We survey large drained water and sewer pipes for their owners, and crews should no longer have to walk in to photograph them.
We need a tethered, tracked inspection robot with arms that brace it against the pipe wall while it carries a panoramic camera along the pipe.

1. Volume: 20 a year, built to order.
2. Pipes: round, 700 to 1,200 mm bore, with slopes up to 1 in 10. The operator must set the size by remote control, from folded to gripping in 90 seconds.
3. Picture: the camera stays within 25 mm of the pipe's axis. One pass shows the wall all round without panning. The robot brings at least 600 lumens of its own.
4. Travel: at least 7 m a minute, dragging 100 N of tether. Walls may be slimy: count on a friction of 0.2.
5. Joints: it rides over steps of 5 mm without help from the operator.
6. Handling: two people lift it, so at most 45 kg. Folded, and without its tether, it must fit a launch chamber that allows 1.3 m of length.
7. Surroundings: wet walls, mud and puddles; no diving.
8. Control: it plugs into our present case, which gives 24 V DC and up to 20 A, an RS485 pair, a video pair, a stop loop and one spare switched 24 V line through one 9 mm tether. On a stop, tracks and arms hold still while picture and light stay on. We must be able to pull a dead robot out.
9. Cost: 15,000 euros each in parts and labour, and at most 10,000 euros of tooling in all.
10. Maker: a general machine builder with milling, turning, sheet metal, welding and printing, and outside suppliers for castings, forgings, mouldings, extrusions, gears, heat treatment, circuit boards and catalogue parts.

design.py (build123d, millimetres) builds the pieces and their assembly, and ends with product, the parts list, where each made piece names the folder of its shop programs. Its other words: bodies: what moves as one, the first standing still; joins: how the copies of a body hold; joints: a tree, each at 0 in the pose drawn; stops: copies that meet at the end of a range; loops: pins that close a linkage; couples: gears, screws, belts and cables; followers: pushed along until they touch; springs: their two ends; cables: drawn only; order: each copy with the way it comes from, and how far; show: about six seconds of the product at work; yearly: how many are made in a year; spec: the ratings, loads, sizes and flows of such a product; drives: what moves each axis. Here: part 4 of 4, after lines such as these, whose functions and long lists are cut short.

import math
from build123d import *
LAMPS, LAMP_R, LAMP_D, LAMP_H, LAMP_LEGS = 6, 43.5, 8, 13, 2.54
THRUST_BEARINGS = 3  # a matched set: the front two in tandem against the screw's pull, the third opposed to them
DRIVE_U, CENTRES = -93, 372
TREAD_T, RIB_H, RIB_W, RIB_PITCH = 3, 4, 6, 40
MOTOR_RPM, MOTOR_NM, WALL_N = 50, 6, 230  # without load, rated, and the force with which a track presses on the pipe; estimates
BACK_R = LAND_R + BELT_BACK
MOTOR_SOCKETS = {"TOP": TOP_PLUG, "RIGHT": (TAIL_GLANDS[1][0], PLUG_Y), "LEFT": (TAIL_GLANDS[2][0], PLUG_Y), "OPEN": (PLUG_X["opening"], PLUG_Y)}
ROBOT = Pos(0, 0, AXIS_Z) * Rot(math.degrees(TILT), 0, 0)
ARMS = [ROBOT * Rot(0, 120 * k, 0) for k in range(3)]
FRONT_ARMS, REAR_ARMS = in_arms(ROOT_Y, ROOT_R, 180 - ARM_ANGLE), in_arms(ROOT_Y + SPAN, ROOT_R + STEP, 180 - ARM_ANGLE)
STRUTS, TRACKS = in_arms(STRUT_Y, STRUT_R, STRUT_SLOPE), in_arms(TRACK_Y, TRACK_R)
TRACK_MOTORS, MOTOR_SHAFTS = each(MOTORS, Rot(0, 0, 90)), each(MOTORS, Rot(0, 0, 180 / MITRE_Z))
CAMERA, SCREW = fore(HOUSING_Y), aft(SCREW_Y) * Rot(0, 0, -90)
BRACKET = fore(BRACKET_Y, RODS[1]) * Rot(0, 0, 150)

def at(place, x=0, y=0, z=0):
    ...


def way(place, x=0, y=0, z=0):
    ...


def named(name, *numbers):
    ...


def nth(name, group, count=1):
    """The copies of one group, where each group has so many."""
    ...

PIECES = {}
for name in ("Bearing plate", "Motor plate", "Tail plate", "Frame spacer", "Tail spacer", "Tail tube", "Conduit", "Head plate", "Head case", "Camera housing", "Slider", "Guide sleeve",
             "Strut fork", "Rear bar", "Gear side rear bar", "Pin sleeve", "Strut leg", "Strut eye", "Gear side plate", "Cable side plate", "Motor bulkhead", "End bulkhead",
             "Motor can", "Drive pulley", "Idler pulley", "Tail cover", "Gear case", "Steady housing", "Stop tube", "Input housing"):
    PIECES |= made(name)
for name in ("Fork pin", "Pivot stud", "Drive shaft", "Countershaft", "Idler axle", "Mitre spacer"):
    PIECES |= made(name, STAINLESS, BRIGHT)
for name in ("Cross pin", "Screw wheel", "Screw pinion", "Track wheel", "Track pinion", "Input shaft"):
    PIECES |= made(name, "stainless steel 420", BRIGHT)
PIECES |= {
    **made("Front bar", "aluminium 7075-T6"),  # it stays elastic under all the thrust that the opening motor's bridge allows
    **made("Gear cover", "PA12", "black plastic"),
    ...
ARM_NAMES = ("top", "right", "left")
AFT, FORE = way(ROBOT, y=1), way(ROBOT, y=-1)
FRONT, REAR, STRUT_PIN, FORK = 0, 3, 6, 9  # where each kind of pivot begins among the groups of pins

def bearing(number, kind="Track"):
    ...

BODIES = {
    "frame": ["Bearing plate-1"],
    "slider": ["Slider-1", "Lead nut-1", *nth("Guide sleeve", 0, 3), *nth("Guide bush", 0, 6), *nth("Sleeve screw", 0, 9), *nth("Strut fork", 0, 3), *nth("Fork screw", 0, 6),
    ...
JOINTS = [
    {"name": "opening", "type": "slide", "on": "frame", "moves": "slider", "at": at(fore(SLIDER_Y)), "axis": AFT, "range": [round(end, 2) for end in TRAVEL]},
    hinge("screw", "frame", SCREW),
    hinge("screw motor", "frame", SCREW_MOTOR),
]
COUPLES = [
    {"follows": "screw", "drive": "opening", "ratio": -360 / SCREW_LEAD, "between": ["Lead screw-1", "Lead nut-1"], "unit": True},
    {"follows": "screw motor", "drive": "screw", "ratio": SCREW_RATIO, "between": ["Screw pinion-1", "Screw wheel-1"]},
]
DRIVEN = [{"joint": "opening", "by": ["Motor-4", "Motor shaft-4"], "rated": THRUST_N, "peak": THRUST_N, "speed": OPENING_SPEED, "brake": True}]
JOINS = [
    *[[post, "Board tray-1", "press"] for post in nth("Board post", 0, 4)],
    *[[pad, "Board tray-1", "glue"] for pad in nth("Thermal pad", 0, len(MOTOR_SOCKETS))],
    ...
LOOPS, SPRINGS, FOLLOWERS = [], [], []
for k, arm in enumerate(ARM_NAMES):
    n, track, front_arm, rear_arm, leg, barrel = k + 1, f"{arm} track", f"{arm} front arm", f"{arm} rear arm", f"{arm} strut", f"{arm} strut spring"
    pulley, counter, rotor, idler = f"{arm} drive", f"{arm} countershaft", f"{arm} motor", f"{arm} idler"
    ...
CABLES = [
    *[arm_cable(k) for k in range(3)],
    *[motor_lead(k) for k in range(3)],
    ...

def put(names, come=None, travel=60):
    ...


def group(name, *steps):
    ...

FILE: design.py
def track_steps(k):
    n, name = k + 1, f"{ARM_NAMES[k]} track"
    gear_side, cable_side, rearward, forward = (way(TRACKS[k], *v) for v in ((0, 0, 1), (0, 0, -1), (1, 0, 0), (-1, 0, 0)))
    side_screws, can_rings, dowels, keyway_side = nth("Side screw", k, 8), nth("Can O-ring", k, 2), nth("Side dowel", k, 4), way(MOTOR_SHAFTS[k], x=1)
    drive_rings, counter_rings = nth("Shaft spacer", k, 2), nth("Shaft spacer", 3 + k, 2)
    return [
        group(f"{name} countershaft", put(f"Countershaft-{n}"), put([f"Pinion key-{n}", f"Mitre key-{3 + n}"], rearward, 20), put(f"Track pinion-{n}", gear_side), put(counter_rings[0], gear_side),
              put(bearing(2 * (3 + k) + 1), gear_side), put(f"Countershaft mitre gear-{n}", cable_side), put(counter_rings[1], cable_side), put(bearing(2 * (3 + k) + 2), cable_side)),
        group(f"{name} drive", put(f"Drive shaft-{n}"), put(f"Wheel key-{n}", rearward, 20), put(f"Track wheel-{n}", gear_side), put(drive_rings[0], gear_side), put(bearing(2 * k + 1), gear_side)),
        group(f"{name} idler", put(f"Idler pulley-{n}"), put(f"Idler axle-{n}", gear_side, 80), put(bearing(2 * (6 + k) + 1), gear_side), put(bearing(2 * (6 + k) + 2), cable_side)),
        group(f"{name} can", put(f"Motor can-{n}"), put(can_rings[0], forward, 20), put(can_rings[1], rearward, 20)),
        group(f"{name} input", put(f"Input shaft-{n}"), put(bearing(2 * k + 1, "Input"), rearward, 20), put(bearing(2 * k + 2, "Input"), forward, 40),
              put(f"Mitre spacer-{n}", forward, 40), put(f"Mitre key-{n}", keyway_side, 20)),
        group(f"{name} motor", put(f"Motor bulkhead-{n}"), put(dowels[::2], gear_side, 20), put(dowels[1::2], cable_side, 20), put(f"Shaft seal-{n}", forward, 20), put(f"Motor gasket-{n}", rearward, 20),
              put([f"Gearbox-{n}", f"Motor-{n}", f"Motor shaft-{n}"], rearward), put(f"@{name} input", forward, 30), put(f"Input housing-{n}", forward, 50),
              put(nth("Motor screw", k, 4), forward, 60), put(f"Motor mitre gear-{n}", forward, 40), put(f"Mitre set screw-{n}", keyway_side),
              put(f"@{name} can", rearward, 160), put(f"End bulkhead-{n}", rearward, 30), put(f"Track socket-{n}", cable_side, 20)),
        group(f"{name} gearing", put(f"Gear cover-{n}"), put(f"Drive seal-{n}", cable_side, 50), put(f"@{name} countershaft", gear_side, 80), put(f"@{name} drive", gear_side, 80),
              put(f"Drive key-{n}", rearward, 20), put(f"Drive pulley-{n}", cable_side), put(drive_rings[1], cable_side), put(bearing(2 * k + 2), cable_side), put(f"@{name} motor", rearward, 40)),
        group(f"{name} belt", put(f"Belt-{n}"), put(f"Tread-{n}", cable_side, 70)),
        group(name, put(f"Gear side plate-{n}"), put(named("Wave washer", n, 3 + n), cable_side, 20), put(f"@{name} gearing", cable_side, 30), put(nth("Gear cover screw", k, 2), cable_side, 80),
              put(side_screws[::2], gear_side, 30), put(f"@{name} idler", cable_side, 100), put(nth("Roller pin", k, 3), cable_side, 100), put(nth("Roller", k, 3), cable_side, 90),
              put(f"@{name} belt", cable_side, 90), put(f"Cable side plate-{n}", cable_side, 40), put(side_screws[1::2], cable_side, 40), put(nth("Take-up screw", k, 2), rearward, 80)),
    ]


def arm_steps(k):
    n, arm = k + 1, ARM_NAMES[k]
    sides, along = (way(STRUTS[k], z=1), way(STRUTS[k], z=-1)), way(STRUTS[k], x=1)
    bars = {"front": nth("Front bar", k, 2), "rear": [f"Gear side rear bar-{n}", f"Rear bar-{n}"]}
    bushes = lambda first: [put(bush, side, 20) for bush, side in zip(nth("Strut bush", first, 2), sides)]
    steps = [
        *track_steps(k),
        group(f"{arm} eye", put(f"Strut eye-{n}"), *bushes(3 + k)),
        group(f"{arm} strut", put(f"Strut leg-{n}"), *bushes(k), put(f"Strut barrel-{n}", along), put(f"Ram pin-{n}", sides[0], 40), put(f"Strut spring-{n}", along, 130),
              put(f"@{arm} eye", along, 30), put(f"Eye pin-{n}", sides[0], 40)),
        put(f"@{arm} strut", way(ARMS[k], z=1), 150),
        put([f"Fork pin-{n}", *named("Cross pin", FRONT + n, REAR + n, STRUT_PIN + n)], sides[0], 170),
    ]
    for i, (side, other) in enumerate((sides, sides[::-1])):
        pick = lambda name, *groups: [nth(name, g, 2)[i] for g in groups]
        pins, studs = [first + k for first in (FRONT, REAR, STRUT_PIN, FORK)], (2 * k, 2 * k + 1)
        steps += [group(f"{arm} {bar} bar {i + 1}", put(bars[bar][i]), put(pick("Bar bush", stud), other, 60), put(pick("Pivot stud", stud), other, 70),
                        put(pick("Lock screw", pin), way(FRONT_ARMS[k], y=1), 15)) for bar, stud, pin in zip(bars, studs, pins)]
        steps += [put(pick("Pin sleeve", k), side, 150), put(f"@{arm} front bar {i + 1}", side, 150), put(f"@{arm} rear bar {i + 1}", side, 150),
                  put(pick("Pin washer", *pins), side, 150), put(pick("Pin screw", *pins), side, 150)]
        steps += [put(f"@{arm} track", other, 150)] * (i == 0) + [put(pick("Pivot washer", *studs), side), put(pick("Pivot screw", *studs), side)]
    return steps + [put(f"Track plug-{n}", sides[1], 40), {"put": nth("Cable tie", k, 3), "in_place": "tied"}]


def root_bush_steps(first):
    return [put(bush, way(FRONT_ARMS[k], z=side), 100) for k in range(3) for bush, side in zip(nth("Root bush", first + k, 2), (1, -1))]


ORDER = [
    put("Bearing plate-1"), *root_bush_steps(FRONT),
    put(nth("Guide rod", 0, 3), FORE, 40), put([*nth("Tie rod", 0, 2), "Tow rod-1"], AFT),
    group("bracket", put("Switch bracket-1"), put("Open switch-1", AFT, 80), put("Switch nut-2", AFT)),
    put("@bracket", FORE, 400), put("Bracket set screw-1", way(BRACKET, x=1), 30),
    group("thrust housing", put("Thrust housing-1"), put("Stop tube-1", FORE, 20)),
    *[group(f"sleeve {i + 1}", put(f"Guide sleeve-{i + 1}"), put(f"Guide bush-{2 * i + 1}", FORE, 30), put(f"Guide bush-{2 * i + 2}", AFT, 30)) for i in range(3)],
    group("slider", put("Slider-1"), *[put(f"@sleeve {i + 1}", AFT, 40) for i in range(3)], put(nth("Sleeve screw", 0, 9), AFT, 70), put(nth("Strut fork", 0, 3), AFT, 90), put(nth("Fork screw", 0, 6), FORE)),
    group("screw", put(["Lead screw-1", "Lead nut-1"]), put("@slider", AFT, 600), put(nth("Nut screw", 0, 4), FORE, 200), put("@thrust housing", AFT, 510),
          put("Thrust shim-1", AFT, 170), *[put(bearing(i + 1, "Thrust"), AFT, 170) for i in range(THRUST_BEARINGS)], put("Thrust nut-1", AFT, 150)),
    put("@screw", FORE, 740), put(nth("Thrust screw", 0, 3), FORE, 40),
    put("Screw key-1", way(SCREW, x=1), 20), put(nth("Frame spacer", 0, 3), AFT, 290),
    group("gear case", put("Gear case-1"), put(bearing(8, "Input"), AFT, 40), put("Hub seal-1", FORE, 20), put("Screw wheel-1", AFT, 50)),
    put("@gear case", AFT, 240), put("Wheel set screw-1", way(ROBOT, z=1), 30),
    group("pinion", put("Screw pinion-1"), put(bearing(7, "Input"), AFT, 20)),
    group("motor plate", put("Motor plate-1"), put(bearing(2, "Steady"), FORE, 20), put("Shaft seal-4", FORE, 20), put("Motor gasket-4", AFT, 20),
          put(["Gearbox-4", "Motor-4", "Motor shaft-4"], AFT), put(nth("Motor plate screw", 0, 4), FORE, 40), put("Body gland-4", FORE, 30), put("@pinion", FORE, 30),
          put(nth("Case dowel", 0, 2), FORE, 40)),
    put("@motor plate", AFT, 220), put(nth("Case screw", 0, 2), FORE, 40), put(nth("Tail spacer", 0, 3), AFT, 180),
    group("tube", put("Tail tube-1"), put("Tube O-ring-1", AFT, 20), put("Tube O-ring-2", FORE, 20)),
    put("@tube", AFT, 190),
    group("tail", put("Tail plate-1"), *root_bush_steps(REAR)),
    put("@tail", AFT), put("Tail skid-1", AFT, 40), put([*nth("Tie nut", 0, 2), "Tow ring-1"], AFT, 40), put(nth("Skid screw", 0, 2), AFT, 40), put("Conduit-1", FORE, 730),
    group("tray", put("Board tray-1"), put(nth("Board post", 0, 4), way(ROBOT, z=-1), 20), put(nth("Thermal pad", 0, len(MOTOR_SOCKETS)), way(ROBOT, z=1), 20)),
    group("cover", put("Tail cover-1"), put([*nth("Body gland", 0, 3), "Tether socket-1"], AFT, 30), put("@tray", FORE, 20), put(nth("Tray screw", 0, 2), FORE, 150),
          put("Controller board-1", way(ROBOT, z=1)), put(nth("Board screw", 0, 4), way(ROBOT, z=1), 20)),
    put("Cover O-ring-1", AFT, 40), put("@cover", AFT, 180), put(nth("Cover screw", 0, 3), AFT, 50),
    group("head case", put("Head case-1"), put("Steady housing-1", AFT, 20), put(bearing(1, "Steady"), AFT, 20), put("Folded switch-1", AFT), put("Switch nut-1", AFT, 40),
          put("Head O-ring-2", FORE, 20)),
    put("@head case", FORE),

    group("head", put("Camera housing-1"), put("Lens O-ring-1", FORE, 20), put(nth("Camera post", 0, 4), AFT, 40), put("Camera-1", AFT, 50),
          put(nth("Camera screw", 0, 4), AFT, 40), put("Fisheye lens-1", FORE, 40), put(nth("Lamp post", 0, 3), AFT, 40),
          put("Lamp board-1", AFT, 40), put(nth("Lamp screw", 0, 3), AFT, 40), put(nth("Lamp", 0, LAMPS), FORE, 50),
          put("Head O-ring-1", AFT, 20), put("Head plate-1", AFT, 20), put(nth("Housing screw", 0, 3), AFT, 50)),
    put("@head", FORE, 30), put(nth("Rod screw", 0, 3) + nth("Head screw", 0, 6), FORE, 120),
    *[step for k in range(3) for step in arm_steps(k)],
    put("Tether plug-1", AFT, 40),
]

WEIGHT_N = 370
crawl = lambda degrees: {f"{arm} drive": degrees for arm in ARM_NAMES}
product = {
    "name": "Three-track wall-pressing pipe inspection robot",
    "yearly": 20,
    "pieces": PIECES,
    "bodies": BODIES,
    "joins": JOINS,
    "joints": JOINTS,
    "stops": [{"joint": "opening", "at": JOINTS[0]["range"][0], "between": ["Lead nut-1", "Steady housing-1"]},
              {"joint": "opening", "at": JOINTS[0]["range"][1], "between": ["Lead nut-1", "Stop tube-1"]}],
    "loops": LOOPS,
    "couples": COUPLES,
    "followers": FOLLOWERS,
    "springs": SPRINGS,
    "drives": DRIVEN,
    "cables": CABLES,
    "order": ORDER,
    "show": [{"move": {"opening": -90}, "seconds": 1.5}, {"move": {"opening": 0}, "seconds": 2}, {"light": True, "seconds": 0.5},
             {"move": crawl(360), "seconds": 2, "steady": True}],
    "spec": {
        "grams": 33000,
        "volts": 24,
        # In a level pipe each lower track bears the robot's whole weight besides the top track's force
        "loads": [{"on": f"Tread-{k + 1}", "newtons": newtons, "way": way(ARMS[k], z=-1), "at": at(TRACKS[k], DRIVE_U + CENTRES / 2, BACK_R + TREAD_T)}
                  for k, newtons in enumerate((WALL_N, WALL_N + WEIGHT_N))],
    },
}
